We're a sheet-metal and machining works. Orthopaedic workshops and product developers keep asking us for nylon parts that are too big for the small printers they own. We want to build them a free-standing 3D printer that fuses nylon 12 powder with a laser, and we plan on 300 a year.

Their parts measure up to 300 × 300 × 500 mm, in layers no thicker than 0.125 mm, and a full-height job has to finish within 24 hours. The powder must be held at 175–180 °C under nitrogen while it prints. The finished block weighs about 0.65 kg per litre and takes many hours to cool, which must not hold the printer up: one person has to be able to load the next job within 10 minutes, with no cable or hose to plug by hand. Powder may be topped up once during a job.

The machines go upstairs by goods lift. That allows 1.8 m of length, 1.0 m of depth and 2.3 m of height, and the floors allow 650 kg, complete but without powder. Our customers have single-phase 230 V at 50 A, and nitrogen at up to 8 bar, for which they want a G1/4 port.

People will work beside it all day. With its doors shut it has to be a class 1 laser product to IEC 60825-1, and opening any door that leads to the beam or the heat must cut the laser and the heaters.

Our works cost should stay under €40,000. We won't pay for a steel mould for any plastic part longer than 400 mm. We also have only two assembly bays for this line, so a frame can't stand there for days while small parts are fitted into it.

## Design

**A hot block that has to leave**

I start with the bed. For parts of 300 × 300 × 500 mm I want spare powder all round, so I take a bed of 330 × 330 mm in a 334 mm square sleeve, with 565 mm of build height. Full, it holds 0.334² × 0.565 m = 63 L, or 41 kg at 0.65 kg/L. The piston therefore carries about 400 N of cake.

If the cake cooled inside the printer, the printer would stand idle for hours. So the sleeve, the piston and the cake roll out together as a build unit on castors, and a second unit takes their place. The cake's top is then open and near 175 °C. So each unit carries a lid on its front, 376 mm square and lagged with 25 mm of ceramic board, which is laid over the sleeve as the unit comes out; how hot that gets has to be tested.

The obvious lift is a ram under the piston. At the brief's 500 mm of stroke it needs 500 mm for the sleeve, 500 mm for the ram, 30 mm of piston and 108 mm of base and castors, which puts the bed at 1,138 mm or more. Everything above it rises too, including the opening where powder is poured in. I put the lift beside the sleeve instead, on a mast behind it. The bed then lies at 1,047 mm with the full 565 mm of stroke.

A tongue reaches the piston through a 14 mm slot in the sleeve's rear wall, and a 0.3 mm spring-steel band covers the slot. The tongue's web is 12 × 70 mm, in 7075. With 500 N (cake and an estimated 100 N of piston) acting 198 mm out, it sees 99 N m over 9,800 mm³, about 10 MPa. The guide blocks stand 66 mm apart on two rails. The load hangs 245 mm in front of the screw, which gives 123 N m, so each block takes about 930 N, which is light work for size 15.

I could leave the motor and screw in the machine and save them on every spare unit. But then something else would have to hold the cake as the unit rolls away. So each unit has its own ball screw of 5 mm lead and a stepper with a brake. At 1.2 N m and 90% efficiency it pushes 1,350 N, against an estimated 650 N with the felt seal's drag.

The unit is 412 mm wide in a 433 mm bay, and plastic guides leave 0.5 mm each side. Four rollers on its rim climb ramps and lift the castors 3 mm, so the rim's height comes from the machine and not from the floor. Two adjustable stops set its depth. A floating plug mates as it comes home, two hooks latch, and an inflatable seal fills the 4 mm between rim and deck.

**One thin layer, thousands of times**

I choose 0.11 mm layers. A 500 mm job has 4,545 of them, so 24 hours gives 19 s each. The recoater travels 900 mm out and back at 300 mm/s, which takes 6 s and leaves 13 s for the laser.

Powder could come from a feed cylinder beside the bed. That means another piston, screw and motor, in the space where electrics or filters can go. The cost aim decides against it. A hopper of a little over 100 L feeds a fluted roller instead. Each flute holds about 20 mm² × 339 mm = 6.8 mL, so the model's quarter turn drops 13.6 mL. That's too little: a layer of 12.3 mL at 0.65 kg/L takes 17.7 mL of loose powder at about 0.45 kg/L. The doser must turn three flutes, 20.4 mL. The surplus falls into two sealed bins.

The spreading roller is 40 mm across and runs 0.2 mm over the deck. A pinion on a fixed rack turns it against its travel, so no motor or moving cable has to live in the hot chamber. Rails on both sides of the bed would hold the roller better, but one would lie between the door and the bed, in powder and under the lamps. Both rails go behind a lagged baffle, and a steel arm reaches forward. I estimate 0.08 mm of sag at its front end, so the roller's hangers are tightened with the roller lying on feeler strips.

The deck carries those 1,036 mm rails. An aluminium deck 80 K warmer would outgrow them by 11 × 10⁻⁶ × 80 × 1,036 = 0.9 mm. I make it of 15 mm steel, nickel-plated, and pay for that with 69 kg. It's fixed to one frame rail and slides on the two outer ones. The longer span, 486 mm, grows about 0.5 mm, and the holes allow 1 mm each way.

**Heat and light**

Twelve 350 W lamps in four banks surround the beam's opening, and a 600 W lamp warms the waiting dose. Mats heat the sleeve, the piston and the chute. The chamber is 2 mm stainless, and over the bed it's lagged with 20 mm of ceramic board.

One 120 W fibre laser and two mirrors serve the whole bed. White nylon 12 hardly absorbs its 1,064 nm, so the powder must carry a dark absorber. Whether grey parts will do is still to be asked; if not, the laser and its optics must change to CO2. Mirrors that swing ±10° turn the beam ±20°, and a 500 mm lens makes that ±175 mm, where I need ±165 mm. The window sits in a tray that swings down for cleaning.

**Three hundred a year from a sheet-metal works**

The frame is welded mostly from 50 × 50 × 3 mm tube on two 10 mm plates, and it leaves the bay open to the floor. Skins, chamber, hopper, chutes and bins are laser-cut and folded, so they need no tools of their own. Guide seats, sleeve walls and optics mounts are milled. Grips and doser cheeks are sawn from extrusions.

Door handles, sills and the switch pocket are injection-moulded, the longest at 328 mm. The two front corner covers are over 800 mm tall, far beyond the limit for steel moulds, so they're vacuum-formed in ABS, which needs none. That asks for leaning walls and rounded edges.

I buy the rails, ball screw, motors, laser, mirrors, lens, lamps, heater mats, seals, filters, locks and switchgear.

With two assembly bays, the slow work has to happen elsewhere. The welded frame gets its electrics plate and filter box, both already fitted out. Deck, recoater, chamber, lamps and doser are built on a bench and slide in from the left as one module. The chutes are screwed up to its deck. The optics, the bay's rails and the bins follow, then the finished build unit, the front panels and hopper, and last the skins and doors.

**Against the brief**

- Part size: met, 330 × 330 × 565 mm.
- Layers: met, 0.11 mm, which is 7.92° of the lift screw.
- 24 hours: to be tested; the laser has 13 s a layer at most, and each hour of warming up takes 0.8 s of that.
- 175–180 °C under nitrogen: to be tested, along with the temperature behind the baffle, where the limit sensors are good for 140 °C and the belt for 150 °C.
- Loading in 10 minutes by one person: to be tested. It needs a second build unit, with its own lift.
- Nothing to plug by hand: met.
- One top-up: to be tested. A 500 mm job doses 93 L. I estimate that one pouring heaps to 54 L, so tall jobs do need the top-up, once 39 L have gone. The hopper door stops only the doser, so the heaters stay on and the job can go on once it's shut.
- Size: met, 1,572 × 830 × 2,010 mm over handles, screw heads and beacon.
- Mass: not shown. About 640 kg with the build unit leaves only 10 kg, and that rests on estimates. The deck or the base plates must get lighter before release, and the first machine must be weighed. With steel sheet it would be 737 kg, 87 kg over, and the steel deck is the largest single cause I can name. So the sheet is aluminium, and the side door's welded hinge eyes with it, but not the door surround or the build unit's rear skin. That turns 170 kg into 58 kg. With 2 kg for the lid and its shelf, the sum is 737 - 170 + 58 + 2 = 627 kg, and I allow 13 kg more for cables, hoses and paint. The side and hopper doors have small steel plates where magnetic catches hold them.
- Mains: met. Heaters take 6,320 W and the two power supplies deliver up to 1,440 W, about 35 A with losses.
- Nitrogen: met, G1/4 port, and a regulator for 10 bar against 8 bar.
- People beside it: not shown. Its gas valves can let 80 L/min of nitrogen into the room, so ventilation must be worked out; a room oxygen alarm isn't in the model yet.
- Class 1: to be tested. The doors are opaque and a shroud encloses the beam.
- Interlocks: both front doors, the side door and the build unit drop two contactors in series, which feed the laser and all heaters. To be tested on every machine.
- Cost: not costed; parts and hours have to be priced before release. The doser, the single laser, the folded sheet and the formed covers serve it, but aluminium sheet is dearer than steel.
- Steel moulds: met, 328 mm at most.
- Two assembly bays: to be tested on the first machines.

One more weak spot: the filling opening is centred 1.81 m above the floor, so most people will want a step. Climbing with powder in hand risks a fall, so a broad step with a handrail must come with each printer. It isn't in the model that follows, and has to be chosen before the first delivery.

design.py (build123d, millimetres) builds the pieces and their assembly, and ends with product, the parts list, where each made piece names the folder of its shop programs. Its other words: bodies: what moves as one, the first standing still; joins: how the copies of a body hold; joints: a tree, each at 0 in the pose drawn; stops: copies that meet at the end of a range; couples: gears, screws, belts and cables; springs: their two ends; order: each copy with the way it comes from, and how far; show: about six seconds of the product at work; bends: pressed aside as the other moves; yearly: how many are made in a year; spec: the ratings, loads, sizes and flows of such a product; drives: what moves each axis; tools: tool points with their payload; unit: two parts of one bought reducer or screw; harnesses: wires and cables with their ends, holds and runs, cut to length. Part 1 of 12:

FILE: design.py
"""Large-format powder laser sintering printer with a roll-in build unit."""
import math
from collections import defaultdict, namedtuple
from itertools import combinations, pairwise

from build123d import *


# ======================================================================== Sizes
# Machine datum: x = 0 on the middle of the bed, y = 0 on the lower front panels, z = 0 on the floor.
# One-off pieces are drawn about this datum; repeated ones about their own, with their places in AT.

# Outside
LEFT, RIGHT, BACK = -695, 825, 769.5
SKIRT, SHOULDER, WAIST, TOP = 90.5, 957, 1028.5, 1855
SKIN, SEAM, ROOF_R = 1.5, 2, 28
FACE, FASCIA_DEPTH, FASCIA_BACK = 32, 62, 98
GLASS, SHELL = 3, 3
SHELL_DRAFT, SHELL_R, DRAFT = 3, 6, 0.6  # lean and edge radius of the formed covers, and degrees on mouldings
SHELL_Y, BLEND = FACE + GLASS, 1  # inside corners of mouldings are blended
BAY, UNIT = 216.5, 206  # half widths of the bay and of the build unit
DOOR_X, DOOR_FACE, DOOR_BACK, SURROUND = (-519, 544), -58, -2, 10
CHAMBER_DOOR_Z, OPTICS_DOOR_Z = (1033, 1496), (1500, 1856)
CHAMBER_GRIP_Z, OPTICS_GRIP_Z, SIDE_GRIP_Z = (1173, 1457), (1540, 1677), (540, 742)
CHIN_LIP = 1010
HOOD_Y, HOOD_TOP, HOOD_RIGHT, HOOD_R = (93, 523), 1911, 874, 48
HOOD_LEFT, HOOD_SEAM, HOOD_KNEE, CHEEK = 283, 760, 1315, 10
SIDE_DOOR_Y, SIDE_DOOR_Z, SIDE_GAP = (119, 710), (153, 753), 3
AMBER_X, COVER_GLASS_X = (546, 606), (609, 822)
SCREEN_X, SCREEN_Z = (614, 816), (1144, 1500)
STOP_POCKET_X, CARD_POCKET_X, POCKET_Z = (620, 688), (709, 809), (1044, 1132)
STOP_AT, USB_Z, CARD, CARD_X, CARD_TOP = (654, 1074), 1118, (86, 31), 759, 1091
BEACON_AT = (-607, 170)
FEET_X, FEET_Y = (-645, -265, 265, 775), (42, 708)
CASTOR_X, CASTOR_Y, CASTOR_TRAIL = (-462, 530), (80, 708), 43

# Frame of 50 x 50 x 3 tube
TUBE, TUBE_WALL, TUBE_R, JAMB = 50, 3, 5, 40
HALF = TUBE / 2
POST_L, POST_R, POST_F, POST_B, BAY_POST = -665, 795, 77, 743, 243  # centre lines
IN_L, IN_R, IN_F, IN_B = POST_L + HALF, POST_R - HALF, POST_F + HALF, POST_B - HALF
FRAME_F, FRAME_B, BAY_WALL = POST_F - HALF, POST_B + HALF, BAY_POST - HALF
BASE_Z, BASE_TOP, WAIST_TOP, LINTEL_TOP, FRAME_TOP = 92, 102, 1027, 1523, 1825
BASE_RAIL, WAIST_RAIL, LINTEL_RAIL, TOP_RAIL = BASE_TOP + HALF, WAIST_TOP - HALF, LINTEL_TOP - HALF, FRAME_TOP - HALF
DOOR_POSTS, DECK_RAILS, BEARERS = (-493, 518), (-BAY_POST, BAY_POST, 705), (-400, 200)
HOPPER_BEAM_X, HOPPER_RAIL_Y = 266, 545
JAMB_FOOT, LOCKS_Z, LOCK = WAIST_TOP + 8, (1300, 1620), (30, 110)  # the guard locks lie beside the right jamb
LOCK_X = DOOR_POSTS[1] - (JAMB + LOCK[0]) / 2

# Bed, deck and chamber
BED_Y, BED_Z, BORE, BORE_R = 330, 1047, 334, 3.5  # a bed of 330 x 330
STROKE, RAISE = 565, 20  # the piston stands at docking height: it rises through the deck, and sinks by the build height
DECK_X, DECK_Y, DECK_Z = (-445, 740), (104, 716), 1032
OVERFLOW_X, OVERFLOW = (-332, 632), (30, 350)
CHAMBER_X, CHAMBER_Y, CHAMBER_FOOT, CHAMBER_TOP, LINER = (-420, 715), (126, 694), 1049, 1440, 2
TUNNEL_X, TUNNEL_TOP, SLOPE = 500, 1138, 55
RISE = math.tan(math.radians(SLOPE))
RIDGE_X = TUNNEL_X - (CHAMBER_TOP - TUNNEL_TOP) / RISE
THROAT_X, THROAT_Z, LAGGING = (-380, 280), (1068, 1412), 20
CAMERA_X, CAMERA_TILT, WINDOW = 150, 20, 170  # both cameras lean outward, so that each looks at the whole bed

# Recoater
HOME, SWEEP, ROLLER_D, ROLLER_GAP = 590, 900, 40, 0.2
ROLLER_Z = BED_Z + ROLLER_GAP + ROLLER_D / 2
RAILS_Y, BELT_Y, PULLEYS_X, PULLEY_TEETH, BELT_PITCH = (592, 672), 632, (-385, 680), 20, 5
PULLEY_D = PULLEY_TEETH * BELT_PITCH / math.pi - 1.14  # 5M timing pulley
MODULE, PINION_TEETH, RACK_Y = 1.5, 22, 538
RACK_PITCH_Z = ROLLER_Z + MODULE * PINION_TEETH / 2
RACK_TOP = RACK_PITCH_Z + 13.5
GUIDE_HEIGHT = 28  # square block 15 on rail 15

# Hopper and doser
DOSER_X, DOSER_Z, DOSER_Y, DOSER_HALF, SEAL_ROOM = 575, 1170, (160, 500), 30, 8
HOPPER_X, HOPPER_Y, HOPPER_FOOT, HOPPER_NECK, HOPPER_TOP, OUTLET = (295, 858), (106, 511), 1208, 1222, 1895, 22

# Optics
OPTICS_Z = LINTEL_TOP + TUBE
OPTICS_TOP, SCAN_Z, BEAM_Z, SCAN_TOP, MIRROR_GAP = OPTICS_Z + 15, 1670, 1710, 1745, 25

# Build unit
UNIT_BASE, UNIT_FLOOR, RIM_Z, RIM_TOP, UNIT_BACK = 96, 108, 1016, 1028, 672
UNIT_IN = UNIT - SKIN
WALL, SLEEVE_FOOT, MAT, JACKET = 10, 425, 1.5, 25
MAST_Y, SCREW_Y, LIFT_RAIL_X, LEAD = 600, 575, 55, 5
SLEEVE_BREAK, HANG = 6, 3  # mica between sleeve, rim and posts; docked, the unit hangs on its rollers with the castors so far off the floor
LATCH_AT, LATCH_D, LATCH_BORE, CATCH_Z, CATCH_D = (37, 868), 10, 10.1, 882, 8  # shaft and pins are bright bar

# Fits
LEAD_IN, PIN_PRESS, DOWEL = 0.5, 0.02, (5, 12)  # chamfer of seats; a pressed pin's hole is reamed so much under size; the dowel used throughout

# Hinge lines
DOOR_HINGE, HOOD_HINGE, SIDE_HINGE = (DOOR_X[0] + 6, SURROUND - 6), (RIGHT + 6, HOOD_Y[1] + 6), (RIGHT - SKIN - 6, 702)
TRAY_HINGE = (BED_Y + 108, 1414)

# Finishes
GREY, BLACK, ANODISED_BLACK, ANODISED_BLUE = "#63666b paint", "#141416 paint", "#141416 anodised", "#3f7fd0 anodised"

# ======================================================================== Features
ADD, CUT, KEEP = Mode.ADD, Mode.SUBTRACT, Mode.INTERSECT
EAST, WEST, REAR, FRONT, UP, DOWN = (1, 0, 0), (-1, 0, 0), (0, 1, 0), (0, -1, 0), (0, 0, 1), (0, 0, -1)
AXES = {"x": EAST, "y": REAR, "z": UP}


def across(axis, at):
    """The sketch plane square to an axis. Its coordinates are (y, z), (x, z) or (x, y)."""
    return {"x": Plane.YZ.offset(at), "y": Plane.XZ.offset(-at), "z": Plane.XY.offset(at)}[axis]


def outline(plane, points):
    """A sketch of a polygon; a third number rounds that corner."""
    corners = []
    for before, here, after in zip([points[-1], *points], points, [*points[1:], points[0]]):
        at = Vector(*here[:2])
        if len(here) < 3:
            corners.append([at])
            continue
        a, b = (Vector(*before[:2]) - at).normalized(), (Vector(*after[:2]) - at).normalized()
        half = math.acos(a.dot(b)) / 2
        leg = here[2] / math.tan(half)
        corners.append([at + a * leg, at + (a + b).normalized() * (here[2] / math.sin(half) - here[2]), at + b * leg])
    edges = [Edge.make_three_point_arc(*c) for c in corners if len(c) > 1]
    edges += [Edge.make_line(c[-1], n[0]) for c, n in zip(corners, [*corners[1:], corners[0]]) if (c[-1] - n[0]).length > 1e-6]
    return plane * Face(Wire(edges))


def prism(axis, start, end, points, mode=ADD):
    extrude(outline(across(axis, start), points), amount=end - start, dir=AXES[axis], mode=mode)


def taper(axis, start, end, first, last, mode=ADD):
    loft([outline(across(axis, start), first), outline(across(axis, end), last)], ruled=True, mode=mode)


def drafted(axis, start, end, points, mode=ADD, draft=DRAFT, r=0):
    """A prism of a moulding: it narrows from start to end, where its rim is rounded by r."""
    face = outline(across(axis, start), points)
    way = Vector(AXES[axis]) * (end - start)
    with BuildPart(mode=Mode.PRIVATE) as form:
        extrude(face if face.normal_at().dot(way) > 0 else -face, amount=way.length, taper=draft)
        if r:
            fillet(form.faces().sort_by(Axis((0, 0, 0), way))[-1].edges(), r)
    add(form.part, mode=mode)


def blend(*points):
    """Rounds the inside corners of a moulding that pass these points."""
    fillet([edges().sort_by_distance(point)[0] for point in points], BLEND)


def rect(u0, u1, v0, v1, r=0):
    return [(u, v, r) if r else (u, v) for u, v in ((u0, v0), (u1, v0), (u1, v1), (u0, v1))]


def about(u, v, wide, high=None, r=0):
    return rect(u - wide / 2, u + wide / 2, v - (high or wide) / 2, v + (high or wide) / 2, r)


def hexagon(flats, u=0, v=0):
    return ring(u, v, flats / math.cos(math.pi / 6), 6)


def grid(us, vs):
    return [(u, v) for u in us for v in vs]


def square(u, v, side):
    return grid((u - side / 2, u + side / 2), (v - side / 2, v + side / 2))


def ring(u, v, circle, count, start=0):
    return [(u + circle / 2 * math.cos(a), v + circle / 2 * math.sin(a)) for a in (math.radians(start + 360 * k / count) for k in range(count))]


def spread(first, last, count):
    return [first + (last - first) * k / (count - 1) for k in range(count)]


def wider(span, by):
    return span[0] - by, span[1] + by


def middle(span):
    return (span[0] + span[1]) / 2


def on(axis, at, spots):
    """Points of a sketch plane, in space."""
    return [{"x": (at, u, v), "y": (u, at, v), "z": (u, v, at)}[axis] for u, v in spots]


def block(x0, x1, y0, y1, z0, z1, mode=ADD):
    prism("z", z0, z1, rect(x0, x1, y0, y1), mode)


def pattern(axis, start, end, outlines, mode=ADD):
    extrude([outline(across(axis, start), points) for points in outlines], amount=end - start, dir=AXES[axis], mode=mode)


def rounds(axis, start, end, d, spots=((0, 0),), mode=ADD):
    with BuildSketch(across(axis, start)) as s:
        with Locations(*spots):
            Circle(d / 2)
    extrude(s.sketch, amount=end - start, dir=AXES[axis], mode=mode)


def bores(axis, start, end, d, spots=((0, 0),)):
    rounds(axis, start, end, d, spots, CUT)


def lead_in(mouth, way, d):
    """The chamfer at the mouth of a seat that runs along way."""
    add(Solid.make_cone(d / 2 + LEAD_IN, d / 2, LEAD_IN, Plane(origin=mouth, z_dir=way)), mode=CUT)


def drill_point(floor, way, d):
    return Solid.make_cone(d / 2 - 0.1, 0, 0.3 * (d - 0.2), Plane(origin=floor, z_dir=way))


def slots(axis, start, end, length, width, spots):
    """Round-ended slots that lie along the sketch's first coordinate."""
    pattern(axis, start, end, [about(u, v, length, width, width / 2) for u, v in spots], CUT)


def turned(points, mode=ADD):
    """A profile of (radius, z) turned about z."""
    revolve(outline(Plane.XZ, points), Axis.Z, mode=mode)


def beside(path, by):
    """A line of corners moved to its left."""
    ways = [(Vector(*b[:2]) - Vector(*a[:2])).normalized() for a, b in zip(path, path[1:])]
    sides = [Vector(-w.Y, w.X) for w in ways]
    moved = [Vector(*at[:2]) + (a + b) * (by / (1 + a.dot(b))) for at, a, b in zip(path, [sides[0], *sides], [*sides, sides[-1]])]
    return [(m.X, m.Y) for m in moved]


def folded(axis, start, end, path, t, mode=ADD):
    """Sheet folded along a path, with the metal on its left (t > 0) or right. Inside radius: one thickness, or a corner's third number."""
    near, far = [at[:2] for at in path], beside(path, t)
    for k, (a, b, c) in enumerate(zip(path, path[1:], path[2:]), 1):
        inside = b[2] if len(b) > 2 else abs(t)
        outer = ((b[0] - a[0]) * (c[1] - b[1]) - (b[1] - a[1]) * (c[0] - b[0])) * t > 0
        near[k], far[k] = (*near[k], inside + abs(t) * outer), (*far[k], inside + abs(t) * (not outer))
    prism(axis, start, end, near + far[::-1], mode)


def facing(point, way):
    return Location(Plane(origin=point, z_dir=way))


def carried(places, points):
    """Points of a repeated piece, at each of its places."""
    return [tuple((place * Pos(*point)).position) for place in places for point in points]


# ======================================================================== Places, screws and steps
AT, FASTENERS, FIXINGS, NUT_STEPS, JOINS, TAPPED, STUDS = {}, {}, [], {}, [], {}, {}
Fixing = namedtuple("Fixing", "standard d length way seats through into grip sunk sheet beyond")
SCREW_NAMES = {"ISO4762": "Cap screw", "ISO7380": "Button screw", "ISO4017": "Hex bolt", "ISO4026": "Set screw", "TAPPING": "Tapping screw"}
PITCH = {2.9: 1.1, 3: 0.5, 4: 0.7, 5: 0.8, 6: 1, 8: 1.25}
CLEARANCE = {2.9: 3.2, 3: 3.4, 4: 4.5, 5: 5.5, 6: 6.6, 8: 9}
COUNTERBORE = {2.9: 8, 3: 6.5, 4: 8, 5: 10, 6: 11, 8: 15}
CAP_HEAD = {3: (5.5, 2.5), 4: (7, 3), 5: (8.5, 4), 6: (10, 5), 8: (13, 6)}  # across, key
BUTTON_HEAD = {3: (5.7, 2), 4: (7.6, 2.5), 5: (9.5, 3), 6: (10.5, 4), 8: (14, 5)}
CLINCH = {3: (4.2, 6.3, 1.5), 4: (5.4, 7.9, 2), 5: (6.4, 8.7, 2)}  # shank, body, height
STUD_FOOT, G_EIGHTH, G_QUARTER = 4, (9.73, 0.907), (13.16, 1.337)  # an earth stud's collar; pipe threads, across and pitch
POST_STEM = (5, 10)  # of an earth stud that is screwed in


def places(name):
    return AT.get(name, [Location()])


def placed(name, piece):
    return [place * piece for place in places(name)]


def copies(*names):
    """Copy names; a piece's name stands for all its copies."""
    return [c for n in names for c in ([n] if n[0] == "@" or n.rpartition("-")[2].isdigit() else [f"{n}-{k + 1}" for k in range(len(places(n)))])]


def listed(names):
    return [names] if isinstance(names, str) else list(names)


def put(names, way=None, travel=50, **more):
    return {"put": copies(*listed(names)), **({"from": list(way), "travel": travel} if way else {}), **more}


def group(name, steps, way=None, travel=50, **more):
    """Steps that are done aside, and the step that brings their result in."""
    return [{"group": name, "steps": steps}, put("@" + name, way, travel, **more)]


def members(steps):
    return [c for step in steps for c in (members(step["steps"]) if "group" in step else step["put"]) if c[0] != "@"]


def join(kind, names, to):
    """Joins copies to one copy, or in even shares to several."""
    these, those = copies(*listed(names)), copies(*listed(to))
    JOINS.extend([c, those[k * len(those) // len(these)], kind] for k, c in enumerate(these))


def screw_sizes(screw):
    standard, size = screw.split()
    return standard, *map(float, size.lstrip("M").split("x"))


def more_copies(name, standard, spots):
    FASTENERS[name] = standard
    AT.setdefault(name, []).extend(spots)
    return copies(name)[-len(spots):]


def screws(screw, way, seats, through, into, grip, sunk=0, sheet=0, beyond=(), reach=None):
    """The step that drives screws from their seats along way, through grip mm of pieces, into a tapped one.
    sunk: depth of the counterbore. sheet: the last piece is this thin and carries clinch nuts. beyond: pieces relieved for the nuts.
    reach: in a tight place, the way by which each screw is brought to its hole."""
    standard, d, length = screw_sizes(screw)
    way, seats = Vector(way), [Vector(s) for s in seats]
    FIXINGS.append(Fixing(standard, d, length, way, seats, listed(through), into, grip, sunk, sheet, listed(beyond)))
    if sheet:
        nuts = more_copies(f"Clinch nut M{d:g}", f"CLINCH M{d:g}", [facing(s + way * (grip + sheet), way) for s in seats])
        join("press", nuts, into)
        NUT_STEPS.setdefault(into + "-1", []).append(put(nuts, way, 2))
    names = more_copies(f"{SCREW_NAMES[standard]} {screw.split()[1]}", screw, [facing(s, -way) for s in seats])
    out = length + sunk + 1
    return put(names, path=[list(-way * out), list(reach)], singly=True) if reach else put(names, -way, out)


def dowels(way, ends, through, into, proud, sunk=0):
    """The step that presses dowels into a piece until they stand proud. The pieces that they locate are reamed to sunk beyond their ends."""
    way, ends = Vector(way), [Vector(end) for end in ends]
    FIXINGS.append(Fixing("ISO2338", *DOWEL, way, ends, listed(through), into, proud, sunk, 0, []))
    AT.setdefault("Dowel", []).extend(facing(end, way) for end in ends)
    pins = copies("Dowel")[-len(ends):]
    join("press", pins, into)
    return put(pins, -way, DOWEL[1])


def pushed_in(name, d, copy, mouth, out, along=UP):
    """The step that snaps a plastic part into a plain hole in a wall of 3."""
    FIXINGS.append(Fixing("PUSH", d, TUBE_WALL, -Vector(out), [Vector(mouth)], [copy.rpartition("-")[0]], None, 0, 0, 0, []))
    AT.setdefault(name, []).append(Location(Plane(mouth, along, out)))
    join("snap", copies(name)[-1], copy)
    return put(copies(name)[-1], out, 12)


def earth_stud(copy, at, out):
    """The step that welds a stud to a copy."""
    AT.setdefault("Earth stud", []).append(facing(at, out))
    STUDS[copy] = copies("Earth stud")[-1], Vector(at) + Vector(out) * STUD_FOOT, out
    join("weld", STUDS[copy][0], copy)
    return put(STUDS[copy][0], out, 5)


def stud_holes(d, length, way, seats, through, into, grip=0):
    """Holes for the threaded stem of a bought part."""
    FIXINGS.append(Fixing("STUD", d, length, Vector(way), [Vector(at) for at in seats], listed(through), into, grip, 0, 0, []))


def earth_post(copy, at, out):
    """The step that screws an earth stud into a copy of aluminium."""
    AT.setdefault("Earth post", []).append(facing(at, out))
    STUDS[copy] = copies("Earth post")[-1], Vector(at) + Vector(out) * STUD_FOOT, out
    stud_holes(*POST_STEM, -Vector(out), [at], [], copy.rpartition("-")[0])
    return put(STUDS[copy][0], out, POST_STEM[1] + 2)


def eye_bolt_holes(name, way, mouths):
    """M8 threads for the lifting rings, which come out after fitting."""
    FIXINGS.append(Fixing("DIN580", 8, 16, Vector(way), [Vector(at) for at in mouths], [], name, 0, 0, 0, []))


def worked_out(steps):
    """Clinch nuts are pressed into their sheet on the bench, and what goes singly gets a step a copy."""
    out = []
    for step in steps:
        if "group" in step:
            out.append({**step, "steps": worked_out(step["steps"])})
        elif step["put"][0] in NUT_STEPS:
            sheet = step["put"][0]
            name = sheet[:-2].lower() + " with nuts"
            out += [{"group": name, "steps": [put(sheet), *NUT_STEPS[sheet]]}, {**step, "put": ["@" + name]}]
        elif "singly" in step:
            out += [{"put": [c], "path": step["path"]} for c in step["put"]]
        else:
            out.append(step)
    return out


def hole_steps(f, name):
    """(diameter, from, to) along a screw of what it needs in one piece; the first is the hole proper."""
    if f.standard == "PUSH":
        return [(f.d, 0, f.length)]
    pitch = PITCH[f.d]
    tapped = [(f.d, f.grip, f.length + 2 * pitch), (f.d - pitch, f.grip, f.length + 4 * pitch)]
    if f.standard == "ISO2338":
        return [(f.d, -f.sunk, f.grip) if name in f.through else (f.d - PIN_PRESS, f.grip, f.length + 2)]
    if name in f.through:
        return tapped * (name == f.into) + [(CLEARANCE[f.d], -f.sunk, f.grip)] + ([(COUNTERBORE[f.d], -f.sunk, 0)] if f.sunk else [])
    if name in f.beyond:
        return [(14, f.grip, f.grip + 30)]
    if f.sheet:
        return [(CLINCH[f.d][0], f.grip, f.grip + f.sheet)]
    if f.standard == "TAPPING":
        return [(2.3, f.grip, f.length + 1.5)]
    if f.standard == "ISO4026":
        return [(f.d, -f.sunk, f.length + 1)]
    return tapped


def screw_holes(p, name):
    """Drills, counterbores and taps a piece for the screws that meet any of its copies."""
    box, drills, TAPPED[name] = p.part.bounding_box(), {}, []
    for f in (f for f in FIXINGS if name in (*f.through, f.into, *f.beyond)):
        steps = hole_steps(f, name)
        for axis in (Plane(place.inverse() * facing(seat, f.way)) for place in places(name) for seat in f.seats):
            line = [axis.origin + axis.z_dir * s for s in spread(*steps[0][1:], 41)]
            key = tuple(round(v, 1) for v in (*line[0], *line[-1], steps[0][0]))
            if key not in drills and any(all(lo < v < hi for lo, v, hi in zip(box.min, at, box.max)) for at in line[1:-1]):
                drills[key] = [Solid.make_cylinder(d / 2, end - start, axis.offset(start)) for d, start, end in steps]
                if name == f.into and f.standard != "ISO2338":
                    TAPPED[name].append(thread(False, f.d, PITCH[f.d], line[0], line[-1]))
    for k in range(4):
        if tools := [d[k] for d in drills.values() if len(d) > k]:
            add(tools, mode=CUT)


def thread(male, d, pitch, start, end):
    return {"male": male, "d": d, "pitch": pitch, "from": list(start), "to": list(end)}


def make_screw(screw):
    standard, d, length = screw_sizes(screw)
    with BuildPart() as p:
        shank = [(0, -length), (0.38 * d, -length), (d / 2, 0.12 * d - length), (d / 2, 0)]
        if standard == "ISO4762":
            head, key = CAP_HEAD[d]
            turned([*shank, (head / 2, 0), (head / 2, 0.9 * d), (0.45 * head, d), (0, d)])
            prism("z", 0.45 * d, d, hexagon(key), CUT)
        elif standard == "ISO7380":
            head, key = BUTTON_HEAD[d]
            turned([*shank, (head / 2, 0), (head / 2, 0.1 * d), (0.42 * head, 0.3 * d), (0.22 * head, 0.55 * d), (0, 0.55 * d)])
            prism("z", 0.2 * d, d, hexagon(key), CUT)
        elif standard == "ISO4017":
            turned([*shank, (0, 0)])
            prism("z", 0, 0.7 * d, hexagon(1.6 * d))
        elif standard == "ISO4026":
            turned([*shank, (0, 0)])
            prism("z", -d / 2, 0, hexagon(d / 2), CUT)
        else:
            turned([(0, -length), (0.4, -length), (d / 2, 0.8 * d - length), (d / 2, 0), (2.75, 0), (2.75, 1.4), (1.8, 2.4), (0, 2.4)])
            prism("z", 1.1, 2.4, hexagon(2), CUT)
    return p.part


def make_clinch_nut(nut):
    d = float(nut.split("M")[-1])
    shank, body, high = CLINCH[d]
    with BuildPart() as p:
        turned([(d / 2, -0.9), (shank / 2, -0.9), (shank / 2, 0), (body / 2, 0), (body / 2, high), (d / 2, high)])
    return p.part


# ======================================================================== Frame
# name: axis, from, to, and the centre lines of its copies
TUBES = {
    "Front post": ("z", BASE_TOP, FRAME_TOP, grid((POST_L, POST_R), [POST_F])),
    "Rear post": ("z", BASE_TOP, FRAME_TOP, grid((POST_L, POST_R), [POST_B])),
    "Front bay post": ("z", BASE_TOP + TUBE, WAIST_TOP - TUBE, grid((-BAY_POST, BAY_POST), [POST_F])),
    "Rear bay post": ("z", BASE_TOP + TUBE, WAIST_TOP - TUBE, grid((-BAY_POST, BAY_POST), [POST_B])),
    "Door post": ("z", WAIST_TOP, FRAME_TOP - TUBE, grid(DOOR_POSTS, [POST_F])),
    "Left front rail": ("x", IN_L, -BAY_WALL, grid([POST_F], (BASE_RAIL, WAIST_RAIL))),
    "Right front rail": ("x", BAY_WALL, IN_R, grid([POST_F], (BASE_RAIL, WAIST_RAIL))),
    "Lower rear rail": ("x", IN_L, IN_R, grid([POST_B], (BASE_RAIL, WAIST_RAIL))),
    "Upper rear rail": ("x", IN_L, IN_R, grid([POST_B], (LINTEL_RAIL, TOP_RAIL))),
    "Front top rail": ("x", IN_L, IN_R, [(POST_F, TOP_RAIL)]),
    "Lintel": ("x", *wider(DOOR_POSTS, -HALF), [(POST_F, LINTEL_RAIL)]),
    "Hopper rail": ("x", HOPPER_BEAM_X + HALF, IN_R, [(HOPPER_RAIL_Y, TOP_RAIL)]),
    "Side rail": ("y", IN_F, IN_B, grid((POST_L, POST_R), [WAIST_RAIL])),
    "Deck rail": ("y", IN_F, IN_B, grid(DECK_RAILS, [WAIST_RAIL])),
    "Top beam": ("y", IN_F, IN_B, grid((POST_L, HOPPER_BEAM_X), [TOP_RAIL])),
    "Top stub": ("y", HOPPER_RAIL_Y - HALF, IN_B, [(POST_R, TOP_RAIL)]),
    "Optics bearer": ("y", FRAME_F, FRAME_B, grid(BEARERS, [LINTEL_TOP + HALF])),
}
AT.update({name: [Pos(*at) for at in on(axis, start, lines)] for name, (axis, start, end, lines) in TUBES.items()})
AT["Jamb"] = [Pos(x, FRAME_F - JAMB / 2, JAMB_FOOT) for x in DOOR_POSTS]
AT["Levelling foot"] = [Pos(x, y, 0) for x, y in grid(FEET_X, FEET_Y)]
AT["Foot nut"] = [place * Pos(0, 0, BASE_Z - 8) for place in AT["Levelling foot"]]
AT["Castor fork"] = AT["Castor wheels"] = [Pos(x, y, 0) * Rot(0, 0, 180 * (x < 0)) for x, y in grid(CASTOR_X, CASTOR_Y)]


def square_tube(axis, length, side=TUBE):
    prism(axis, 0, length, about(0, 0, side, r=TUBE_R))
    prism(axis, 0, length, about(0, 0, side - 2 * TUBE_WALL, r=TUBE_R - TUBE_WALL), CUT)


def frame_tube(name):
    axis, start, end, _ = TUBES[name]
    square_tube(axis, end - start)


def tube_welds():
    """A MIG seam wherever one tube stands on another."""
    spans = {f"{name}-{k + 1}": list(zip(*on(axis, start, [(u - HALF, v - HALF)]), *on(axis, end, [(u + HALF, v + HALF)])))
             for name, (axis, start, end, lines) in TUBES.items() for k, (u, v) in enumerate(lines)}
    for a, b in combinations(spans, 2):
        if sorted(min(s[1], t[1]) - max(s[0], t[0]) for s, t in zip(spans[a], spans[b])) == [0, TUBE, TUBE]:
            join("weld", a, b)


def make_front_post():
    with BuildPart() as p:
        frame_tube("Front post")
        screw_holes(p, "Front post")
    return p.part


def make_rear_post():
    with BuildPart() as p:
        frame_tube("Rear post")
        screw_holes(p, "Rear post")
    return p.part


def make_front_bay_post():
    with BuildPart() as p:
        frame_tube("Front bay post")
        bores("x", -HALF, HALF, CATCH_D + 0.1, [(0, CATCH_Z - TUBES["Front bay post"][1])])
        screw_holes(p, "Front bay post")
    return p.part


def make_rear_bay_post():
    with BuildPart() as p:
        frame_tube("Rear bay post")
        screw_holes(p, "Rear bay post")
    return p.part


def make_door_post():
    with BuildPart() as p:
        frame_tube("Door post")
        screw_holes(p, "Door post")
    return p.part


def make_left_front_rail():
    with BuildPart() as p:
        frame_tube("Left front rail")
        screw_holes(p, "Left front rail")
    return p.part


def make_right_front_rail():
    with BuildPart() as p:
        frame_tube("Right front rail")
        screw_holes(p, "Right front rail")
    return p.part


def make_lower_rear_rail():
    with BuildPart() as p:
        frame_tube("Lower rear rail")
        screw_holes(p, "Lower rear rail")
    return p.part


def make_upper_rear_rail():
    with BuildPart() as p:
        frame_tube("Upper rear rail")
        screw_holes(p, "Upper rear rail")
    return p.part


def make_front_top_rail():
    with BuildPart() as p:
        frame_tube("Front top rail")
        screw_holes(p, "Front top rail")
    return p.part


def make_lintel():
    with BuildPart() as p:
        frame_tube("Lintel")
        screw_holes(p, "Lintel")
    return p.part


def make_hopper_rail():
    with BuildPart() as p:
        frame_tube("Hopper rail")
        screw_holes(p, "Hopper rail")
    return p.part


def make_side_rail():
    with BuildPart() as p:
        frame_tube("Side rail")
        screw_holes(p, "Side rail")
    return p.part


def make_deck_rail():
    with BuildPart() as p:
        frame_tube("Deck rail")
        seats = grid([0], [y - IN_F for y in SLIDING_Y])
        bores("z", 0, HALF, SLIDING_HOLE, seats)
        bores("z", -HALF, 0, DISC_SPRING[0] + 1, seats)
        screw_holes(p, "Deck rail")
    return p.part


def make_top_beam():
    with BuildPart() as p:
        frame_tube("Top beam")
        screw_holes(p, "Top beam")
    return p.part


def make_top_stub():
    with BuildPart() as p:
        frame_tube("Top stub")
    return p.part


def make_optics_bearer():
    with BuildPart() as p:
        frame_tube("Optics bearer")
        screw_holes(p, "Optics bearer")
    return p.part


def make_jamb():
    with BuildPart() as p:
        square_tube("z", FRAME_TOP - JAMB_FOOT, JAMB)
        screw_holes(p, "Jamb")
    return p.part


def make_left_base_plate():
    with BuildPart() as p:
        block(POST_L - HALF, -BAY_WALL, 4, FRAME_B, BASE_Z, BASE_TOP)
        bores("z", BASE_Z, BASE_TOP, 16, grid(FEET_X[:2], FEET_Y))
        screw_holes(p, "Left base plate")
    return p.part


def make_right_base_plate():
    with BuildPart() as p:
        block(BAY_WALL, POST_R + HALF, 4, FRAME_B, BASE_Z, BASE_TOP)
        bores("z", BASE_Z, BASE_TOP, 16, grid(FEET_X[2:], FEET_Y))
        screw_holes(p, "Right base plate")
    return p.part


def make_levelling_foot():
    with BuildPart() as p:
        turned([(0, 0), (37.5, 0, 3), (37.5, 17, 3), (9, 19), (8, 22), (8, 125), (0, 125)])
        prism("z", 22, 30, hexagon(24))
    return p.part


def make_foot_nut():
    with BuildPart() as p:
        prism("z", 0, 8, hexagon(24))
        turned([(8, 0), (12, 0), (14, 1.5), (14, 6.5), (12, 8), (8, 8)], KEEP)
    return p.part


def make_castor_fork():
    with BuildPart() as p:
        prism("z", BASE_Z - 4, BASE_Z, about(0, 0, 92, r=8))
        turned([(0, 66), (40, 66, 4), (40, BASE_Z - 4), (0, BASE_Z - 4)])
        prism("y", -8, 8, [(-38, 70), (-38, 58), (CASTOR_TRAIL + 14, 12, 12), (CASTOR_TRAIL + 8, 76), (0, 76)])
        bores("y", -8, 8, 12.2, [(CASTOR_TRAIL, 31.5)])
        screw_holes(p, "Castor fork")
    return p.part


def make_castor_wheels():
    with BuildPart() as p:
        for side in (-1, 1):
            rounds("y", side * 9, side * 29, 63, [(CASTOR_TRAIL, 31.5)])
        fillet(p.edges().filter_by(GeomType.CIRCLE), 4)
        for side in (-1, 1):
            bores("y", side * 26, side * 29, 44, [(CASTOR_TRAIL, 31.5)])
            prism("y", side * 26, side * 32, hexagon(15, CASTOR_TRAIL, 31.5))
        rounds("y", -9, 9, 12, [(CASTOR_TRAIL, 31.5)])
    return p.part


def stud_with_nut():
    turned([(0, 0), (7, 0), (7, STUD_FOOT), (3, STUD_FOOT), (3, STUD_FOOT + 12), (0, STUD_FOOT + 12)])
    prism("z", STUD_FOOT + 1.5, STUD_FOOT + 7.5, hexagon(10))


def make_earth_stud():
    with BuildPart() as p:
        stud_with_nut()
    return p.part


def make_earth_post():
    with BuildPart() as p:
        stud_with_nut()
        rounds("z", -POST_STEM[1], 0, POST_STEM[0])
    return p.part


tube_welds()
join("weld", ["Front post-1", "Rear post-1", "Left front rail-1", "Lower rear rail-1"], "Left base plate")
join("weld", ["Front post-2", "Rear post-2", "Right front rail-1", "Lower rear rail-1"], "Right base plate")
join("weld", "Jamb", "Door post")
FRAME_STEPS = [
    put("Left base plate"), put("Lower rear rail-1", UP), put("Right base plate", DOWN),
    put(["Left front rail-1", "Right front rail-1"], UP), put(["Front post", "Rear post", "Front bay post", "Rear bay post"], UP, 100),
    put(["Left front rail-2", "Right front rail-2"], FRONT, 100), put("Lower rear rail-2", REAR, 100),
    put("Deck rail", UP, 100), put("Side rail-1", WEST, 100), put("Side rail-2", EAST, 100),
    put("Door post", UP), put(["Lintel", "Front top rail"], FRONT, 100), put("Upper rear rail", REAR, 100),
    put(["Optics bearer", "Top beam", "Top stub"], UP, 100), put("Hopper rail", UP, 100), put("Jamb", FRONT),
    put(["Castor fork", "Castor wheels"], DOWN),
    screws("ISO7380 M8x12", UP, carried(AT["Castor fork"][:2], on("z", BASE_Z - 4, square(0, 0, 72))), "Castor fork", "Left base plate", 4, reach=(0, 0, -5)),
    screws("ISO7380 M8x12", UP, carried(AT["Castor fork"][2:], on("z", BASE_Z - 4, square(0, 0, 72))), "Castor fork", "Right base plate", 4, reach=(0, 0, -5)),
    put("Foot nut", DOWN), put("Levelling foot", DOWN), earth_stud("Side rail-1", (IN_L, 620, WAIST_RAIL), EAST),
]

# ======================================================================== Guides, bearings and motors used in several places
CARRIAGE_X, ARM_SPAN, BLOCKS_X = (-44, 94), (30, 70), (-10, 60)  # from the roller's axis
ARM_X = middle(ARM_SPAN)
RECOATER_RAIL = (HOME - SWEEP + CARRIAGE_X[0], HOME + CARRIAGE_X[1])
LIFT_CARRIAGE_Z, LIFT_BLOCKS_Z = (840, 970), (872, 938)
LIFT_RAIL = (LIFT_CARRIAGE_Z[0] - STROKE, LIFT_CARRIAGE_Z[1] + RAISE)
BUFFER_D, BUFFER, BUFFER_SEAT, BUFFER_WASHER = 24, 40, (17, 10), (8.4, 16, 1.6)  # the seat across and deep; washer ISO 7089 8
DOCK_Y, DOCK_Z, DOCK_BUFFER_X, DOCK_PAD_D = UNIT_BACK + 2 + BUFFER, 520, 150, 16
ROLLER_ENDS = (148, 512)
HOUSING_SEAT, SHAFT_SEAT, BEARING, SEAT_DEPTH = 27.99, 12.01, 8, 11  # bearing 6001: N7 and m5
SHAFT_GROOVE, BORE_GROOVE = (11.5, 1.1), (29.4, 1.3)  # across and wide, for circlips DIN 471 12 and DIN 472 28
NECK_D, SHAFT_END, ROLLER_FLAT, MOTOR_FLAT = 15, 11.98, 5, 3.5  # the flats lie so far from the axis
NEMA_SEAT = 38.2
SENSOR_TIP, SENSOR_LENGTH = 24, 50
RECOATER_TARGET, LIFT_TARGET = (HOME + 30, BELT_Y + 8), (-78, middle(LIFT_CARRIAGE_Z))  # a steel screw head that trips the sensor at each end


def on_mast(x, z):
    return Location(Plane(origin=(x, MAST_Y, z), x_dir=UP, z_dir=FRONT))


def rail_holes(span):
    """Screws of a rail 15, 60 apart about its middle."""
    count = int((span[1] - span[0] - 30) // 60)
    return [(60 * k - 30 * count, 0) for k in range(count + 1)]


def rail_15(span):
    side = [(7.5, 0), (7.5, 4), (5, 6.5), (5, 9), (7.5, 11.5), (7.5, 15)]
    half = (span[1] - span[0]) / 2 - 1
    prism("x", -half, half, side + [(-y, z) for y, z in side[::-1]])


def nema_23(length):
    """Case of a NEMA 23 motor: face at z = 0, spigot 38.1, holes on a square of 47.14."""
    prism("z", -length, 0, about(0, 0, 57, r=4))
    pattern("z", -length, -5, [about(u, v, 20, r=4) for u, v in square(0, 0, 57)], CUT)
    rounds("z", 0, 1.6, 38.1)
    bores("z", -20, 1.6, 8.1)


def motor_shaft(inside, outside, turn):
    """A shaft of 8 with a flat, which looks along +x until it is turned."""
    rounds("z", -inside, outside, 8)
    with Locations(Rot(0, 0, turn) * Pos(MOTOR_FLAT, 0, outside)):
        Box(1, 8, 16, align=(Align.MIN, Align.CENTER, Align.MAX), mode=CUT)


def roller_end(face, seat, length):
    """From the barrel's face: the neck with a lead-in for a lip seal, the journal, the circlip's groove, and the shaft end with its centre hole."""
    neck, journal, groove, end, clip = NECK_D / 2, SHAFT_SEAT / 2, SHAFT_GROOVE[0] / 2, SHAFT_END / 2, seat + BEARING
    return [(ROLLER_D / 2, face), (neck, face), (neck, seat - 1.5), (neck - 0.4, seat), (journal, seat), (journal, clip), (groove, clip), (groove, clip + SHAFT_GROOVE[1]),
            (end, clip + SHAFT_GROOVE[1]), (end, seat + length - LEAD_IN), (end - LEAD_IN, seat + length), (2, seat + length), (0, seat + length - 3.5)]


def roller_on_journals(face, seat, drive, flat):
    """Half lengths of the barrel and over the shoulders; lengths of the driven end and of its flat."""
    turned([(r, -z) for r, z in roller_end(face, seat, 12)[::-1]] + roller_end(face, seat, drive))
    block(-6, 6, -7, -ROLLER_FLAT, seat + drive - flat, seat + drive, CUT)


def bearing_seat(mouth, way):
    """Housing seat 6001 along y, with a lead-in and a groove for the circlip."""
    clip = mouth + way * (SEAT_DEPTH - BEARING)
    bores("y", mouth, mouth + way * SEAT_DEPTH, HOUSING_SEAT)
    bores("y", clip, clip - way * BORE_GROOVE[1], BORE_GROOVE[0])
    lead_in((0, mouth, 0), (0, way, 0), HOUSING_SEAT)


def bearing_6001(inner):
    turned(rect(6, 8.55, 0, BEARING) if inner else rect(8.6, 14, 0, BEARING))


AT["Recoater rail"] = [Pos(middle(RECOATER_RAIL), y, BED_Z) for y in RAILS_Y]
AT["Recoater block"] = [Pos(HOME + x, y, BED_Z) for x, y in grid(BLOCKS_X, RAILS_Y)]
AT["Lift rail"] = [on_mast(x, middle(LIFT_RAIL)) for x in (-LIFT_RAIL_X, LIFT_RAIL_X)]
AT["Lift block"] = [on_mast(x, z) for z, x in grid(LIFT_BLOCKS_Z, (-LIFT_RAIL_X, LIFT_RAIL_X))]
AT["Buffer"] = [*(Pos(x, RAILS_Y[0], BED_Z) for x in wider(RECOATER_RAIL, BUFFER_D / 2)), *(on_mast(LIFT_RAIL_X, z) for z in wider(LIFT_RAIL, BUFFER_D / 2))]
AT["Buffer washer"] = [buffer * Pos(0, 0, BUFFER - BUFFER_SEAT[1]) for buffer in AT["Buffer"]]
AT["Limit sensor"] = [*(Pos(x, 0, 0) * Pos(*RECOATER_TARGET, BED_Z) for x in (-SWEEP, 0)), *(Pos(0, 0, z) * on_mast(*LIFT_TARGET) for z in (-STROKE, RAISE))]
AT["Sensor nut"] = [sensor * Pos(0, 0, DECK_Z - BED_Z - 4) for sensor in AT["Limit sensor"]]
AT["Bearing inner ring"] = AT["Bearing outer ring"] = [
    facing((HOME, ROLLER_ENDS[0], ROLLER_Z), FRONT), facing((HOME, ROLLER_ENDS[1], ROLLER_Z), REAR),
    facing((DOSER_X, DOSER_Y[0] - SEAL_ROOM, DOSER_Z), FRONT), facing((DOSER_X, DOSER_Y[1] + SEAL_ROOM, DOSER_Z), REAR)]
AT["Shaft circlip"] = [bearing * Pos(0, 0, BEARING) for bearing in AT["Bearing inner ring"]]
# Each roller is located at its driven end; at the other its bearing is free to follow the heat
AT["Bore circlip"] = [AT["Bearing outer ring"][1] * Rot(180, 0, 0), AT["Bearing outer ring"][3] * Pos(0, 0, BEARING)]
SENSORS = [tuple(place.position) for place in AT["Limit sensor"]]


def make_recoater_rail():
    with BuildPart() as p:
        rail_15(RECOATER_RAIL)
        screw_holes(p, "Recoater rail")
    return p.part


def make_lift_rail():
    with BuildPart() as p:
        rail_15(LIFT_RAIL)
        screw_holes(p, "Lift rail")
    return p.part


def square_block_15():
    side = [(7.55, 4), (5.05, 6.52), (5.05, 8.98), (7.55, 11.48), (7.55, 15.05)]
    block(-20, 20, -17, 17, 4.3, GUIDE_HEIGHT)
    block(-30.5, 30.5, -16.5, 16.5, 4.3, GUIDE_HEIGHT - 4)
    prism("x", -31, 31, side + [(-y, z) for y, z in side[::-1]], CUT)
    prism("y", -18, -16.5, hexagon(5, 25, 20))  # grease nipple
    rounds("y", -20, -18, 3.5, [(25, 20)])


def make_recoater_block():
    with BuildPart() as p:
        square_block_15()
        screw_holes(p, "Recoater block")
    return p.part


def make_lift_block():
    with BuildPart() as p:
        square_block_15()
        screw_holes(p, "Lift block")
    return p.part


def make_buffer():
    with BuildPart() as p:
        turned([(0, 0), (BUFFER_D / 2, 0), (BUFFER_D / 2, BUFFER), (0, BUFFER)])
        bores("z", BUFFER - BUFFER_SEAT[1], BUFFER, BUFFER_SEAT[0])
        screw_holes(p, "Buffer")
    return p.part


def make_buffer_washer():
    with BuildPart() as p:
        bore, outside, thick = BUFFER_WASHER
        turned(rect(bore / 2, outside / 2, 0, thick))
    return p.part


def buffer_steps(numbers, base, out, travel):
    """Two buffers, each with a washer under its screw."""
    seats = carried([AT["Buffer washer"][n - 1] for n in numbers], [(0, 0, BUFFER_WASHER[2])])
    return [*(put([f"{name}-{n}" for n in numbers], out, travel) for name in ("Buffer", "Buffer washer")),
            screws("ISO4762 M8x45", -Vector(out), seats, "Buffer", base, BUFFER - BUFFER_SEAT[1] + BUFFER_WASHER[2])]


def make_limit_sensor():
    with BuildPart() as p:
        rounds("z", SENSOR_TIP - SENSOR_LENGTH, SENSOR_TIP, 8)
    return p.part


def make_sensor_nut():
    with BuildPart() as p:
        prism("z", 0, 4, hexagon(13))
        bores("z", 0, 4, 8)
    return p.part


def make_bearing_inner_ring():
    with BuildPart() as p:
        bearing_6001(True)
    return p.part


def make_bearing_outer_ring():
    with BuildPart() as p:
        bearing_6001(False)
    return p.part


def make_shaft_circlip():
    with BuildPart() as p:
        rounds("z", 0, 1, 14.5, [(-0.3, 0)])
        rounds("z", 0, 1, 2.8, grid([6.7], (-2, 2)))
        bores("z", 0, 1, SHAFT_GROOVE[0])
        bores("z", 0, 1, 1.2, grid([6.8], (-2, 2)))
        block(0, 9, -0.8, 0.8, 0, 1, CUT)
    return p.part


def make_bore_circlip():
    with BuildPart() as p:
        rounds("z", 0, 1.2, BORE_GROOVE[0])
        bores("z", 0, 1.2, 24.8, [(0.6, 0)])
        rounds("z", 0, 1.2, 4.6, grid([11.4], (-4, 4)))
        bores("z", 0, 1.2, 2, grid([11.4], (-4, 4)))
        block(0, 16, -2, 2, 0, 1.2, CUT)
    return p.part


def make_dowel():
    with BuildPart() as p:
        rounds("z", 0, DOWEL[1], DOWEL[0])
        chamfer(p.edges().filter_by(GeomType.CIRCLE), 0.3)
    return p.part


# ======================================================================== Deck and recoater
# The deck is fast to the middle rail; on the outer ones it slides under disc springs as it warms
FIXED_Y, SLIDING_Y, SLIDING_HOLE, DISC_SPRING = (170, 532), (140, 562), 8, (14, 1)
FIXED_SEATS, SLIDING_SEATS = grid(DECK_RAILS[1:2], FIXED_Y), grid(DECK_RAILS[::2], SLIDING_Y)
DECK_SEATS, BED_LEAD_IN, MOTOR_BREAK = FIXED_SEATS + SLIDING_SEATS, 2, 3
CARRIAGE_Z = BED_Z + GUIDE_HEIGHT
CARRIAGE_TOP, MOTOR_FACE, BELT_Z, RETURN_X = CARRIAGE_Z + 12, BED_Z - 5, (BED_Z + 10, BED_Z + 19), 450
RACK_POSTS_X, RACK_TEETH, RACK_LEAD_IN = wider(CHAMBER_X, -16), 202, 5
CLAMP_X, CLAMP_TEETH, STRAND_Y, BELT_BACK, CLAMP_SCREW_Z = HOME + 5, 9, BELT_Y - PULLEY_D / 2, 1.75, BED_Z + 22.75
CLAMP_SPAN = wider((CLAMP_X, CLAMP_X), CLAMP_TEETH * BELT_PITCH / 2 + 1.5)
SLIDE_X, SLIDE_WIDTH, SLIDE_Z, TAKE_UP = (-32, 12), 24, (-4, 7), 2  # from the idler's axis; it shifts 2 each way
SLIDE_SEATS, JACK_X = grid([-25], (-6, 6)), -45
SEAL_ROOT, SEAL_INLET, SEAL_OUTLETS, SEAL_STEM = BORE / 2 + 20, 330, (-281, 581), (490, DECK_Z + 4)
SEAL_STEMS, DECK_PORT = ((SEAL_OUTLETS[0], -SEAL_ROOT), (SEAL_ROOT, SEAL_OUTLETS[1])), (362, 612)
DECK_OUTLINE, DECK_OPENINGS = rect(*DECK_X, *DECK_Y, 6), [about(0, BED_Y, BORE, r=BORE_R), *(about(x, BED_Y, *OVERFLOW, 6) for x in OVERFLOW_X)]
DECK_RECESSES = [  # outline, the face that it opens to, and its floor: for the motor, the idler's slide and the seal's stems
    (about(PULLEYS_X[0], BELT_Y, 60, r=5), DECK_Z, MOTOR_FACE),
    (about(PULLEYS_X[1] + middle(SLIDE_X), BELT_Y, SLIDE_X[1] - SLIDE_X[0] + 2 * TAKE_UP, SLIDE_WIDTH + 0.2, 4), BED_Z, BED_Z + SLIDE_Z[0]),
    *((about(middle(span), SEAL_STEM[0], span[1] - span[0] + 14, 11, 4), DECK_Z, SEAL_STEM[1] + 3.5) for span in SEAL_STEMS)]
AT["Hose fitting"] = [facing((*DECK_PORT, DECK_Z), DOWN)]
AT["Deck spacer"] = [Pos(x, y, WAIST_TOP) for x, y in DECK_SEATS]
AT["Disc spring"] = [Pos(x, y, WAIST_TOP - TUBE_WALL - DISC_SPRING[1]) for x, y in SLIDING_SEATS]
AT["Rack post"] = [Pos(x, RACK_Y, BED_Z) for x in RACK_POSTS_X]
AT["Recoater motor"] = AT["Recoater motor shaft"] = AT["Motor insulator"] = [Pos(PULLEYS_X[0], BELT_Y, MOTOR_FACE - MOTOR_BREAK)]
AT["Drive pulley"] = [Pos(PULLEYS_X[0], BELT_Y, BED_Z)]
AT["Idler pulley"] = AT["Idler hub"] = AT["Idler slide"] = [Pos(PULLEYS_X[1], BELT_Y, BED_Z)]
AT["Jack block"] = [AT["Idler slide"][0] * Pos(JACK_X, 0, 0)]
AT["Recoater carriage"] = AT["Recoater arm"] = [Pos(HOME, 0, 0)]
AT["Spreading roller"] = [Pos(HOME, BED_Y, ROLLER_Z) * Rot(-90, 0, 0)]
AT["Roller hanger"] = [Pos(HOME, ROLLER_ENDS[0], ROLLER_Z) * Rot(180, 0, 0), Pos(HOME, ROLLER_ENDS[1], ROLLER_Z)]
AT["Roller pinion"] = [Pos(HOME, RACK_Y, ROLLER_Z)]

def make_deck():
    """The chamber's floor: the bed comes up through it. It is of steel, and so grows with the two recoater rails that lie on it."""
    with BuildPart() as p:
        prism("z", DECK_Z, BED_Z, DECK_OUTLINE)
        pattern("z", DECK_Z, BED_Z, DECK_OPENINGS, CUT)
        taper("z", DECK_Z, DECK_Z + BED_LEAD_IN, about(0, BED_Y, BORE + 2 * BED_LEAD_IN, r=BORE_R + BED_LEAD_IN), DECK_OPENINGS[0], CUT)
        for recess, face, floor in DECK_RECESSES:
            prism("z", face, floor, recess, CUT)
        bores("z", DECK_Z, BED_Z, NEMA_SEAT, [(PULLEYS_X[0], BELT_Y)])  # NEMA 23 mount
        bores("z", DECK_Z, BED_Z, 28, [(RETURN_X, BELT_Y)])
        bores("z", DECK_Z, DECK_Z + 8, 32.2, [(RETURN_X, BELT_Y)])
        bores("z", DECK_Z, BED_Z, 8, [at[:2] for at in SENSORS[:2]])
        bores("z", DECK_Z, BED_Z, G_EIGHTH[0], [DECK_PORT])
        screw_holes(p, "Deck")
    return p.part


def make_deck_spacer():
    with BuildPart() as p:
        rounds("z", 0, DECK_Z - WAIST_TOP, 36)
        screw_holes(p, "Deck spacer")
    return p.part


def make_disc_spring():
    with BuildPart() as p:
        turned(rect(3.1, DISC_SPRING[0] / 2, 0, DISC_SPRING[1]))
    return p.part


def make_motor_insulator():
    """Keeps the deck's heat from the motor, and lets its spigot through."""
    with BuildPart() as p:
        prism("z", 0, MOTOR_BREAK, about(0, 0, 57, r=4))
        bores("z", 0, MOTOR_BREAK, 26, ring(0, 0, 74, 4))
        bores("z", 0, MOTOR_BREAK, NEMA_SEAT)
        screw_holes(p, "Motor insulator")
    return p.part


def make_rim_seal():
    """Its stems lie in grooves of the deck. One push-in socket takes the gas, and two pass it on to the seals of the bins."""
    with BuildPart() as p:
        prism("z", RIM_TOP, DECK_Z, about(0, BED_Y, BORE + 52, r=24))
        prism("z", RIM_TOP, DECK_Z, about(0, BED_Y, BORE + 28, r=12), CUT)
        y, z = SEAL_STEM
        for d, socket, mode in ((5, 10, ADD), (2, 4, CUT)):
            rounds("z", DECK_Z - 2, z, d, grid((-SEAL_ROOT, SEAL_ROOT), [y]), mode)
            for span in SEAL_STEMS:
                rounds("x", *wider(span, 0.8 * d), d + 1, [SEAL_STEM], mode)
            rounds("z", DECK_Z - 20, z + 0.4 * d, socket, grid((SEAL_INLET, *SEAL_OUTLETS), [y]), mode)
    return p.part


def make_hose_fitting():
    with BuildPart() as p:
        prism("z", 0, 8, hexagon(13))
        rounds("z", -6, 0, G_EIGHTH[0])
        rounds("z", 8, 20, 11)
        bores("z", -6, 20, 4)
    return p.part


def make_recoater_motor():
    with BuildPart() as p:
        nema_23(56)
        screw_holes(p, "Recoater motor")
        sockets("Recoater motor")
    return p.part


def make_recoater_motor_shaft():
    with BuildPart() as p:
        motor_shaft(20, 21 + MOTOR_BREAK, 180)
    return p.part


def pulley_rim(bore):
    low, high = wider([z - BED_Z for z in BELT_Z], 1)
    turned([(bore / 2, low - 1), (18, low - 1), (18, low), (PULLEY_D / 2, low), (PULLEY_D / 2, high), (18, high), (18, high + 1), (bore / 2, high + 1)])
    bores("z", low, high, 3.2, ring(0, 0, PULLEY_D - 1, PULLEY_TEETH))


def make_drive_pulley():
    with BuildPart() as p:
        pulley_rim(8)
        turned(rect(4, 11, 1, 8))
        screw_holes(p, "Drive pulley")
    return p.part


def make_idler_pulley():
    with BuildPart() as p:
        pulley_rim(12.1)
    return p.part


def make_idler_hub():
    with BuildPart() as p:
        turned([(0, SLIDE_Z[1]), (9, SLIDE_Z[1]), (9, 7.9), (6, 7.9), (6, 21.1), (8, 21.1), (8, 23), (0, 23)])
        screw_holes(p, "Idler hub")
    return p.part


def make_idler_slide():
    """Runs in a pocket of the deck; the jack screw pushes it until the belt is taut, and two screws lock it."""
    with BuildPart() as p:
        prism("z", *SLIDE_Z, rect(*SLIDE_X, -SLIDE_WIDTH / 2, SLIDE_WIDTH / 2, 4))
        slots("z", *SLIDE_Z, CLEARANCE[4] + 2 * TAKE_UP, CLEARANCE[4], SLIDE_SEATS)
        screw_holes(p, "Idler slide")
    return p.part


def make_jack_block():
    with BuildPart() as p:
        block(-5, 5, -16, 16, 0, 8)
        screw_holes(p, "Jack block")
    return p.part


def make_recoater_belt():
    with BuildPart() as p:
        for d, mode in ((PULLEY_D + 2 * BELT_BACK, ADD), (PULLEY_D, CUT)):
            prism("z", *BELT_Z, rect(*wider(PULLEYS_X, d / 2), BELT_Y - d / 2, BELT_Y + d / 2, d / 2), mode)
    return p.part


def make_belt_clamp():
    """Its teeth stand between those of the belt 5M; the clamp plate rocks on the heel and presses the belt into them."""
    with BuildPart() as p:
        low, land, heel = BELT_Z[0] - 1, BELT_Z[1] + 0.5, CARRIAGE_Z - 2
        prism("x", *CLAMP_SPAN, [(STRAND_Y + 13, low), (STRAND_Y + 13, CARRIAGE_Z), (STRAND_Y - BELT_BACK, CARRIAGE_Z), (STRAND_Y - BELT_BACK, heel), (STRAND_Y + 2.2, heel), (STRAND_Y + 2.2, low)])
        pattern("y", STRAND_Y, STRAND_Y + 2.2, [about(CLAMP_X + BELT_PITCH * (k - CLAMP_TEETH // 2), middle((low, land)), 1.6, land - low) for k in range(CLAMP_TEETH)])
        screw_holes(p, "Belt clamp")
    return p.part


def make_clamp_plate():
    with BuildPart() as p:
        prism("y", STRAND_Y - BELT_BACK - 3, STRAND_Y - BELT_BACK, rect(*CLAMP_SPAN, BELT_Z[0] - 1, CARRIAGE_Z, 2))
        screw_holes(p, "Clamp plate")
    return p.part


def make_recoater_carriage():
    """Of steel like the deck, so that its blocks and their rails grow apart alike."""
    with BuildPart() as p:
        prism("z", CARRIAGE_Z, CARRIAGE_TOP, rect(*CARRIAGE_X, *wider(RAILS_Y, 19), 4))
        screw_holes(p, "Recoater carriage")
    return p.part


def make_recoater_arm():
    """Reaches from the gallery under the rack into the chamber. It is deepest at the crank, where it bends most."""
    with BuildPart() as p:
        low, neck, high, top = ROLLER_Z - 17, ROLLER_Z + 13, ROLLER_Z + 21, CARRIAGE_TOP + 25
        prism("x", *ARM_SPAN, [(134, low), (572, low, 8), (572, CARRIAGE_TOP), (688, CARRIAGE_TOP), (688, top), (549, top, 6), (549, neck, 6.5),
                               (528, neck, 6.5), (520, high, 4), (380, high), (134, neck)])
        bores("x", *ARM_SPAN, 14, [(576.5, CARRIAGE_TOP - 4.5)])  # relief for the carriage's edge
        screw_holes(p, "Recoater arm")
    return p.part
